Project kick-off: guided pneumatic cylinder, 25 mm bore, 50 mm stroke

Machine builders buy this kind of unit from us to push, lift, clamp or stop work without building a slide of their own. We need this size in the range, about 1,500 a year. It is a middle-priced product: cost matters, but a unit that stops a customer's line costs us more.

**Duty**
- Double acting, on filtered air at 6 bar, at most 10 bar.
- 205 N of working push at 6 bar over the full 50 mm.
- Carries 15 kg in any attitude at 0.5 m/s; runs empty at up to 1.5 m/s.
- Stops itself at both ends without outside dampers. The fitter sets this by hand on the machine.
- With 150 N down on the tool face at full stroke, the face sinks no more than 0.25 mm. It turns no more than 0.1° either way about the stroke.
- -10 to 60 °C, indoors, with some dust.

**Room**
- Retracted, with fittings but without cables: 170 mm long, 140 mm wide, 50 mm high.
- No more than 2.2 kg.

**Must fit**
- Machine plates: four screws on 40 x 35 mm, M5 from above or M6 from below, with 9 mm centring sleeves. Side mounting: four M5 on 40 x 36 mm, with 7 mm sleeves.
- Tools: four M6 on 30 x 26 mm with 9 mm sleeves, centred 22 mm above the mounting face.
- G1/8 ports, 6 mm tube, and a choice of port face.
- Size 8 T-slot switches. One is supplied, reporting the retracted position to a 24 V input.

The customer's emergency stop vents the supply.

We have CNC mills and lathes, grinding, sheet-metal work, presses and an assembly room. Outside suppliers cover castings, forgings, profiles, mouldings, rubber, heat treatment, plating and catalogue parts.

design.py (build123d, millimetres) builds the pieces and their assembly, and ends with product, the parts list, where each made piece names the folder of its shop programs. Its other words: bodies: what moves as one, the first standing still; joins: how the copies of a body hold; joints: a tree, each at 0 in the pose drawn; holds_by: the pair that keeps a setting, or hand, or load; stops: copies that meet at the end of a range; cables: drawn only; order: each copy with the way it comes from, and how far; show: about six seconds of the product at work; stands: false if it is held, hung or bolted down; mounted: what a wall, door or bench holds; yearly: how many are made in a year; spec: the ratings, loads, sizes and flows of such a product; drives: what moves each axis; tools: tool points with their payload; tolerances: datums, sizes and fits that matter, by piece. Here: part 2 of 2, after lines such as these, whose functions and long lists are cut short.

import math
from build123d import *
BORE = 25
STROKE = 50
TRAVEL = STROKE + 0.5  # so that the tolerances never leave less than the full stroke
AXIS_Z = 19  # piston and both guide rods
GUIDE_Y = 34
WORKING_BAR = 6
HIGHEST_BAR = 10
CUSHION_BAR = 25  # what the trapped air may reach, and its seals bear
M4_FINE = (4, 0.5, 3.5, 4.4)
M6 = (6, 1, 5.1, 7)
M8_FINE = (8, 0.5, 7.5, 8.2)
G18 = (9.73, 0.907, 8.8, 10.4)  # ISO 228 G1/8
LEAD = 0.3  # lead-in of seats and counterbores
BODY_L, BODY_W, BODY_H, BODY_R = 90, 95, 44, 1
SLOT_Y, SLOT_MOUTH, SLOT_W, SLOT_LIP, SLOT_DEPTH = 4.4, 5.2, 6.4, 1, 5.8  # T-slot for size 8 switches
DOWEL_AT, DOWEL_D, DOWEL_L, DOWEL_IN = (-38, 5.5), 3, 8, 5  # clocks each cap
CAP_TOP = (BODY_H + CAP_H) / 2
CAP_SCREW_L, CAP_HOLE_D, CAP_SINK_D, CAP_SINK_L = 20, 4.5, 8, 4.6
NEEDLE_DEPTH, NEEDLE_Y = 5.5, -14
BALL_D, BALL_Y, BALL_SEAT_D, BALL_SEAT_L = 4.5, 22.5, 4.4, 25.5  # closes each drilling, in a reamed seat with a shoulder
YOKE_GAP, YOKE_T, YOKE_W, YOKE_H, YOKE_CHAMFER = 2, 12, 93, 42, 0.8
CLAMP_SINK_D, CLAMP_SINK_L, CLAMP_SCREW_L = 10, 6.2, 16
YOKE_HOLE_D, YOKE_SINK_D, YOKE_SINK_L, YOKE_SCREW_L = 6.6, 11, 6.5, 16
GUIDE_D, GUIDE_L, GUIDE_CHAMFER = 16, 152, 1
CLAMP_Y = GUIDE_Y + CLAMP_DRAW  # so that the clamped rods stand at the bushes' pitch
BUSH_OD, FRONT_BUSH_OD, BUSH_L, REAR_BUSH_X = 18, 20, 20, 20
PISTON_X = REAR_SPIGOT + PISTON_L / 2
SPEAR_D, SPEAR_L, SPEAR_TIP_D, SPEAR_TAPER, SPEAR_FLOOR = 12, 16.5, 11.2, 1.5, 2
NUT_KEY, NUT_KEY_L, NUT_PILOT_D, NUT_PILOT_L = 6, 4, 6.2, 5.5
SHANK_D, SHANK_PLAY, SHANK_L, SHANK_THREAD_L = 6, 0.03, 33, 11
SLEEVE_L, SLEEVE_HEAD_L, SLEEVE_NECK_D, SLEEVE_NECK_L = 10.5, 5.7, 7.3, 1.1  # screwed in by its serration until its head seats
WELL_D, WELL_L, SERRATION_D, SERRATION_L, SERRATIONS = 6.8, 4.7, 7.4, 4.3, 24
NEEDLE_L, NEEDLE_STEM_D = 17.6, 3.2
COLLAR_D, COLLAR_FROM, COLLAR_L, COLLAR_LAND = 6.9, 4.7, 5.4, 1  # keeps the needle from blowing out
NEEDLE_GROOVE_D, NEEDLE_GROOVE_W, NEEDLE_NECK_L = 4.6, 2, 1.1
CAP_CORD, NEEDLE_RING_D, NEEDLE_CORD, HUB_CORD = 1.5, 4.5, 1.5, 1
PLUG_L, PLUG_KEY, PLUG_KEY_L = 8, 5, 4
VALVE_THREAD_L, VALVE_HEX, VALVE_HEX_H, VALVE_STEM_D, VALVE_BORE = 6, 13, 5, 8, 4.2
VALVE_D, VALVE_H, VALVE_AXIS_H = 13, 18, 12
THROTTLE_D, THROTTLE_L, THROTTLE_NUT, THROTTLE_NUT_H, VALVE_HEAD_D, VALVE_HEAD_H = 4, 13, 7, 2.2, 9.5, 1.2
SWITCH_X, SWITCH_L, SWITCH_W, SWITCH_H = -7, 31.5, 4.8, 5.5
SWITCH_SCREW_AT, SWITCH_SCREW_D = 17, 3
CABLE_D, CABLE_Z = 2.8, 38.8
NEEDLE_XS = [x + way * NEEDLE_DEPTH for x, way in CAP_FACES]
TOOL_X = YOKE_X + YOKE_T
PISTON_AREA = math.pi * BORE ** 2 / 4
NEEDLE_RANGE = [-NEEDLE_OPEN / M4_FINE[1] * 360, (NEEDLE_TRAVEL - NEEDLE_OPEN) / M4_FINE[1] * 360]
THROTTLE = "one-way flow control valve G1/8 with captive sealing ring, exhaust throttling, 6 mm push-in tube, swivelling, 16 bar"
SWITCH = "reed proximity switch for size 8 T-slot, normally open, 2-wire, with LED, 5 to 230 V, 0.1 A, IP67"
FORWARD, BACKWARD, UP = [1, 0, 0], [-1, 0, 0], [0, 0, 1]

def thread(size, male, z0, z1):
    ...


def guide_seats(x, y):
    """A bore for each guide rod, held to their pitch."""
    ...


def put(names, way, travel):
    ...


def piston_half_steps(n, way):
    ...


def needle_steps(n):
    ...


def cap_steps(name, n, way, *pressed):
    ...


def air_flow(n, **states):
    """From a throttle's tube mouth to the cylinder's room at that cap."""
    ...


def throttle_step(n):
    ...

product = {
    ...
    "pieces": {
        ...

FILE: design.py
        "Piston rod": {"folder": "piston_rod", "material": "stainless steel 303", "finish": "stainless steel", "threads": [thread(M6, True, -SHANK_L, SHANK_THREAD_L - SHANK_L)]},
        "Piston half": {"folder": "piston_half", "material": "aluminium 6061-T6", "finish": "aluminium"},
        "Front spear": {"folder": "front_spear", "material": "aluminium 6061-T6", "finish": "aluminium"},
        "Spear nut": {"folder": "spear_nut", "material": "aluminium 6061-T6", "finish": "aluminium", "threads": [thread(M6, False, 0, SPEAR_L - NUT_PILOT_L)]},
        "Pole plate": {"folder": "pole_plate", "material": "steel DC01", "finish": "zinc steel"},
        "Guide band": {"folder": "guide_band", "material": "acetal (POM)", "finish": "white plastic"},
        "Buffer": {"folder": "buffer", "material": "rubber NBR", "finish": "black rubber"},
        "Cushion needle": {"folder": "cushion_needle", "material": "brass C360", "finish": "brass", "threads": [thread(M4_FINE, True, COLLAR_FROM + COLLAR_L + NEEDLE_NECK_L, NEEDLE_L)]},
        "Needle sleeve": {"folder": "needle_sleeve", "material": "brass C360", "finish": "brass",
                          "threads": [thread(M4_FINE, False, -SLEEVE_L, -WELL_L), thread(M8_FINE, True, -SLEEVE_L, -SLEEVE_HEAD_L - SLEEVE_NECK_L)]},
        "Cap screw": {"bought": f"ISO4762 M4x{CAP_SCREW_L}", "finish": "zinc steel"},
        "Clamp screw": {"bought": f"ISO4762 M5x{CLAMP_SCREW_L}", "finish": "zinc steel"},
        "Yoke screw": {"bought": f"ISO4762 M6x{YOKE_SCREW_L}", "finish": "zinc steel"},
        "Dowel": {"bought": f"ISO2338 {DOWEL_D}x{DOWEL_L}"},
        "Closing ball": {"bought": f"BALL {BALL_D}"},
        "Cap O-ring": {"bought": f"ORING {BORE}x{CAP_CORD}", "material": "rubber NBR"},
        "Needle O-ring": {"bought": f"ORING {NEEDLE_RING_D}x{NEEDLE_CORD}", "material": "rubber NBR"},
        "Piston O-ring": {"bought": f"ORING {SHANK_D}x{HUB_CORD}", "material": "rubber NBR"},
        "Guide bush": {"bought": "wrapped composite bush 16 x 18 x 20", "material": "mild steel strip with sintered bronze and PTFE lining", "finish": "tin-plated steel", "grams": 8},
        "Front guide bush": {"bought": "sintered bronze bush 16 x 20 x 20, ISO 2795, soaked in oil", "material": "sintered bronze", "finish": "bronze", "grams": 15},  # pressed in on a sizing mandrel
        "Rod bush": {"bought": "moulded polymer plain bush 10 x 12 x 4, bore D11", "material": "acetal (POM)", "finish": "dark grey plastic", "grams": 0.2},
        "Guide wiper": {"bought": "rod wiper 16 x 22 x 3/4, polyurethane in a steel case, press-in", "material": "TPU", "finish": "black rubber", "grams": 1.5},
        "Rod seal": {"bought": "pneumatic rod seal with wiper 10 x 15 x 3, polyurethane u-cup, 16 bar", "material": "TPU", "finish": "#2f7f5f rubber", "grams": 0.4},
        "Piston seal": {"bought": f"pneumatic piston seal 25 x 19 x 3, polyurethane u-cup, {CUSHION_BAR} bar", "material": "TPU", "finish": "#2f7f5f rubber", "grams": 0.6},
        "Cushion seal": {"bought": f"pneumatic cushion seal 12 x 17 x 3, polyurethane, floating, {CUSHION_BAR} bar", "material": "TPU", "finish": "#2f7f5f rubber", "grams": 0.3},
        "Ring magnet": {"bought": "ring magnet 20 x 10 x 3, magnetised along, neodymium N35H", "material": "neodymium magnet", "finish": "nickel", "grams": 5.3},
        "Port plug": {"bought": "taper screw plug DIN906 R1/8, steel, hexagon socket 5, coated with thread sealant", "material": "mild steel S235", "finish": "zinc steel", "grams": 3.6, "threads": [thread(G18, True, 0, -PLUG_L)]},
        "Throttle bolt": {"bought": THROTTLE, "material": "brass", "finish": "nickel", "grams": 12,
                          "threads": [thread(G18, True, 0, -VALVE_THREAD_L), thread(M4_FINE, False, VALVE_H - VALVE_BORE / 2, VALVE_H + VALVE_HEAD_H + THROTTLE_NUT_H)]},
        "Throttle washer": {"bought": THROTTLE, "material": "PA6", "finish": "black plastic", "grams": 0.1},
        "Throttle body": {"bought": THROTTLE, "material": "pbt", "finish": "#3c3c40 plastic", "grams": 2.9},
        "Throttle ring": {"bought": THROTTLE, "material": "brass", "finish": "nickel", "grams": 1.8},
        "Throttle collar": {"bought": THROTTLE, "material": "pom", "finish": "#e6e4cf plastic", "grams": 0.4},
        "Throttle needle": {"bought": THROTTLE, "material": "brass", "finish": "nickel", "grams": 1.2, "threads": [thread(M4_FINE, True, 0, 2 - THROTTLE_L)]},
        "Switch": {"bought": SWITCH, "material": "PA6", "finish": "black plastic", "grams": 2, "threads": [{"male": False, "d": SWITCH_SCREW_D, "pitch": 0.5, "from": [SWITCH_SCREW_AT, 0, 0], "to": [SWITCH_SCREW_AT, 0, -SWITCH_H]}]},
        "Switch screw": {"bought": SWITCH, "material": "stainless steel 304", "finish": "stainless steel", "grams": 0.2, "threads": [thread((SWITCH_SCREW_D, 0.5), True, 0, SLOT_DEPTH - LEAD)]},
    },
    "tolerances": {
        "Body": {"features": [*guide_seats(REAR_BUSH_X + BUSH_L / 2, GUIDE_Y), *guide_seats(BODY_L - BUSH_L / 2, GUIDE_Y)]},
        "Yoke": {"features": guide_seats(YOKE_T / 2, CLAMP_Y)},
    },
    "bodies": {
        "housing": ["Body-1"],
        "slide": ["Yoke-1", "Guide rod-1", "Guide rod-2", "Clamp screw-1", "Clamp screw-2", "Yoke screw-1", "Piston rod-1", "Front spear-1", "Spear nut-1", "Piston half-1", "Piston half-2",
                  "Piston seal-1", "Piston seal-2", "Piston O-ring-1", "Pole plate-1", "Pole plate-2", "Ring magnet-1", "Guide band-1", "Buffer-1", "Buffer-2"],
        "rear needle": ["Cushion needle-1", "Needle O-ring-1"],
        "front needle": ["Cushion needle-2", "Needle O-ring-2"],
    },
    "joins": [
        *[[f"{name}-{n}", "Body-1", "press"] for name in ("Guide bush", "Front guide bush") for n in (1, 2)],
        *[[f"Dowel-{n}", "Body-1", "press"] for n in (1, 2)],
        *[[f"Closing ball-{n}", cap, "press"] for n, cap in enumerate(2 * ("Rear cap-1", "Front cap-1"), 1)],
        *[[name, "Front cap-1", "press"] for name in ("Rod bush-1", "Guide wiper-1", "Guide wiper-2")],
        *[[f"Guide rod-{n}", "Yoke-1", "clamp"] for n in (1, 2)],
        *[[f"Cushion seal-{n}", cap, "snap"] for n, cap in ((1, "Rear cap-1"), (2, "Front cap-1"))],  # folded into its groove, where it floats
        *[[name, "Piston rod-1", "glue"] for name in ("Spear nut-1", "Yoke screw-1")],  # medium thread locker, which a key can undo
        *[[f"Clamp screw-{n}", "Yoke-1", "glue"] for n in (1, 2)],  # the same
        *[[f"Needle sleeve-{n}", cap, "glue"] for n, cap in ((1, "Rear cap-1"), (2, "Front cap-1"))],  # the same, on its thread
        *[[f"Throttle ring-{n}", f"Throttle body-{n}", "press"] for n in (1, 2)],
    ],
    "joints": [
        {"name": "stroke", "type": "slide", "on": "housing", "moves": "slide", "at": [PISTON_X, 0, AXIS_Z], "axis": FORWARD, "range": [0, TRAVEL]},
        {"name": "rear cushion", "type": "screw", "on": "housing", "moves": "rear needle", "at": [NEEDLE_XS[0], NEEDLE_Y, CAP_TOP - WELL_L], "axis": UP, "pitch": M4_FINE[1],
         "range": NEEDLE_RANGE, "holds_by": ["Needle O-ring-1", "Rear cap-1"]},
        {"name": "front cushion", "type": "screw", "on": "housing", "moves": "front needle", "at": [NEEDLE_XS[1], NEEDLE_Y, CAP_TOP - WELL_L], "axis": UP, "pitch": M4_FINE[1],
         "range": NEEDLE_RANGE, "holds_by": ["Needle O-ring-2", "Front cap-1"]},
    ],
    "stops": [
        {"joint": "stroke", "at": 0, "between": ["Buffer-1", "Rear cap-1"]},
        {"joint": "stroke", "at": TRAVEL, "between": ["Buffer-2", "Front cap-1"]},
        {"joint": "rear cushion", "at": NEEDLE_RANGE[0], "between": ["Cushion needle-1", "Rear cap-1"]},
        {"joint": "rear cushion", "at": NEEDLE_RANGE[1], "between": ["Cushion needle-1", "Needle sleeve-1"]},
        {"joint": "front cushion", "at": NEEDLE_RANGE[0], "between": ["Cushion needle-2", "Front cap-1"]},
        {"joint": "front cushion", "at": NEEDLE_RANGE[1], "between": ["Cushion needle-2", "Needle sleeve-2"]},
    ],
    # Rated and peak are the push at 6 and 10 bar; the pull is 84% of each. The speed is the empty slide's, with the needles five turns open or more.
    # With the payload the cushions take 0.5 m/s: level at 6 bar with the needles two turns open (15 bar in the cushion), and downward at 10 bar with three (22 bar).
    # That leaves the buffers 0.1 to 0.45 J.
    "drives": [{"joint": "stroke", "by": ["Body-1", "Piston half-1"], "rated": round(PISTON_AREA * WORKING_BAR / 10), "peak": round(PISTON_AREA * HIGHEST_BAR / 10), "speed": 1500, "brake": False}],
    "tools": [{"on": "Yoke-1", "at": [TOOL_X, 0, BODY_H / 2], "payload_kg": 15}],
    # Air: 1.5 to 10 bar from the machine's 5/2 valve, by 6 mm tube to each throttle; the rear one extends, the front one retracts.
    # The machine's stop button vents that supply, and a soft-start valve must restore it: throttles and cushions can't brake against an empty chamber.
    # There is no brake, motor or board.
    "cables": [{"d": CABLE_D, "finish": "#b8b48e plastic", "through": [
        ["housing", [SWITCH_X, SLOT_Y, CABLE_Z], BACKWARD], ["housing", [-22.5, SLOT_Y, 40.1], [-1, 0, 0.09]], ["housing", [-31, SLOT_Y, 41], [-1, 0, 0.12]], ["housing", [-38, SLOT_Y, 44], [-1, 0, 1]]]}],
    # Torques, N m: spear nut 4, cap screws 2, clamp screws 4, yoke screw 7, throttles 3, needle sleeves 1; a cushion needle is shut with 0.3 at most.
    # Bore, rods, spears and all seals are greased for life with NLGI 2 lithium grease as they go in, and the room between each rod's bushes is filled with it.
    "order": [
        {"put": ["Body-1"]},
        put("Guide bush-1, Guide bush-2", FORWARD, 75),
        put("Front guide bush-1, Front guide bush-2", FORWARD, 25),
        put("Dowel-1", BACKWARD, 10),
        put("Dowel-2", FORWARD, 10),
        piston_half_steps(1, -1),
        piston_half_steps(2, 1),
        # The O-ring goes over the thread on a fitting cone and lies in the first hub's chamfer; the second hub then closes its groove
        {"group": "piston", "steps": [
            {"put": ["Piston rod-1"]}, put("Front spear-1", BACKWARD, 55), put("@piston half 2", BACKWARD, 40), put("Piston O-ring-1", BACKWARD, 30), put("Pole plate-2", BACKWARD, 30),
            put("Ring magnet-1", BACKWARD, 30), put("Pole plate-1", BACKWARD, 30), put("Guide band-1", BACKWARD, 30), put("@piston half 1", BACKWARD, 30), put("Spear nut-1", BACKWARD, 15)]},
        put("@piston", BACKWARD, 120),
        needle_steps(1),
        {"group": "rear cap", "steps": cap_steps("Rear cap-1", 1, -1)},
        put("@rear cap", BACKWARD, 25),
        put("Cap screw-1, Cap screw-2, Cap screw-3, Cap screw-4", BACKWARD, 28),
        needle_steps(2),
        {"group": "front cap", "steps": [*cap_steps("Front cap-1", 2, 1, put("Rod bush-1", FORWARD, 12)), put("Rod seal-1", FORWARD, 8), put("Guide wiper-1, Guide wiper-2", FORWARD, 8)]},
        put("@front cap", FORWARD, 40),
        put("Cap screw-5, Cap screw-6, Cap screw-7, Cap screw-8", FORWARD, 28),
        # The clamp screws are only nipped here; they are tightened with the slide retracted, and the yoke screw after them
        {"group": "yoke", "steps": [{"put": ["Yoke-1"]}, put("Guide rod-1, Guide rod-2", BACKWARD, 16), put("Clamp screw-1", [0, -1, 0], 26), put("Clamp screw-2", [0, 1, 0], 26)]},
        put("@yoke", FORWARD, 150),
        put("Yoke screw-1", FORWARD, 26),
        throttle_step(1),
        throttle_step(2),
        put("Switch-1, Switch screw-1", BACKWARD, 45),
    ],
    "show": [
        {"move": {"stroke": TRAVEL}, "seconds": 1.2}, {"move": {"stroke": 0}, "seconds": 1.2},
        {"move": {"rear cushion": -360, "front cushion": -360}, "seconds": 1},
        {"move": {"stroke": TRAVEL}, "seconds": 1.3}, {"move": {"stroke": 0}, "seconds": 1.3},
    ],
    "stands": False,
    "mounted": ["Body-1"],
    "spec": {
        "grams": 1720,
        "size": [GUIDE_L, None, BODY_H],
        "work": [{"drive": "stroke", "by": "fluid", "out": "stroke", "travel": STROKE, "newtons": 205, "rated": round(PISTON_AREA * WORKING_BAR / 10)}],
        "loads": [{"in": "Body-1", "bar": CUSHION_BAR}, {"on": "Yoke-1", "newtons": 150, "way": [0, 0, -1], "at": [TOOL_X, 0, BODY_H / 2]}],
        "mates": [["Rear cap-1", "G1/8"], ["Front cap-1", "G1/8"], ["Body-1", "M6"], ["Yoke-1", "M6"]],
        "volts": 24,
        "flows": [
            *[air_flow(n, open={"stroke": STROKE / 2}, bore=3) for n in (0, 1)],
            *[air_flow(n, open={"stroke": at, name: NEEDLE_RANGE[1]}, shut={"stroke": at, name: NEEDLE_RANGE[0]})
              for n, name, at in ((0, "rear cushion", SPEAR_L / 3), (1, "front cushion", TRAVEL - SPEAR_L / 3))],
        ],
    },
}
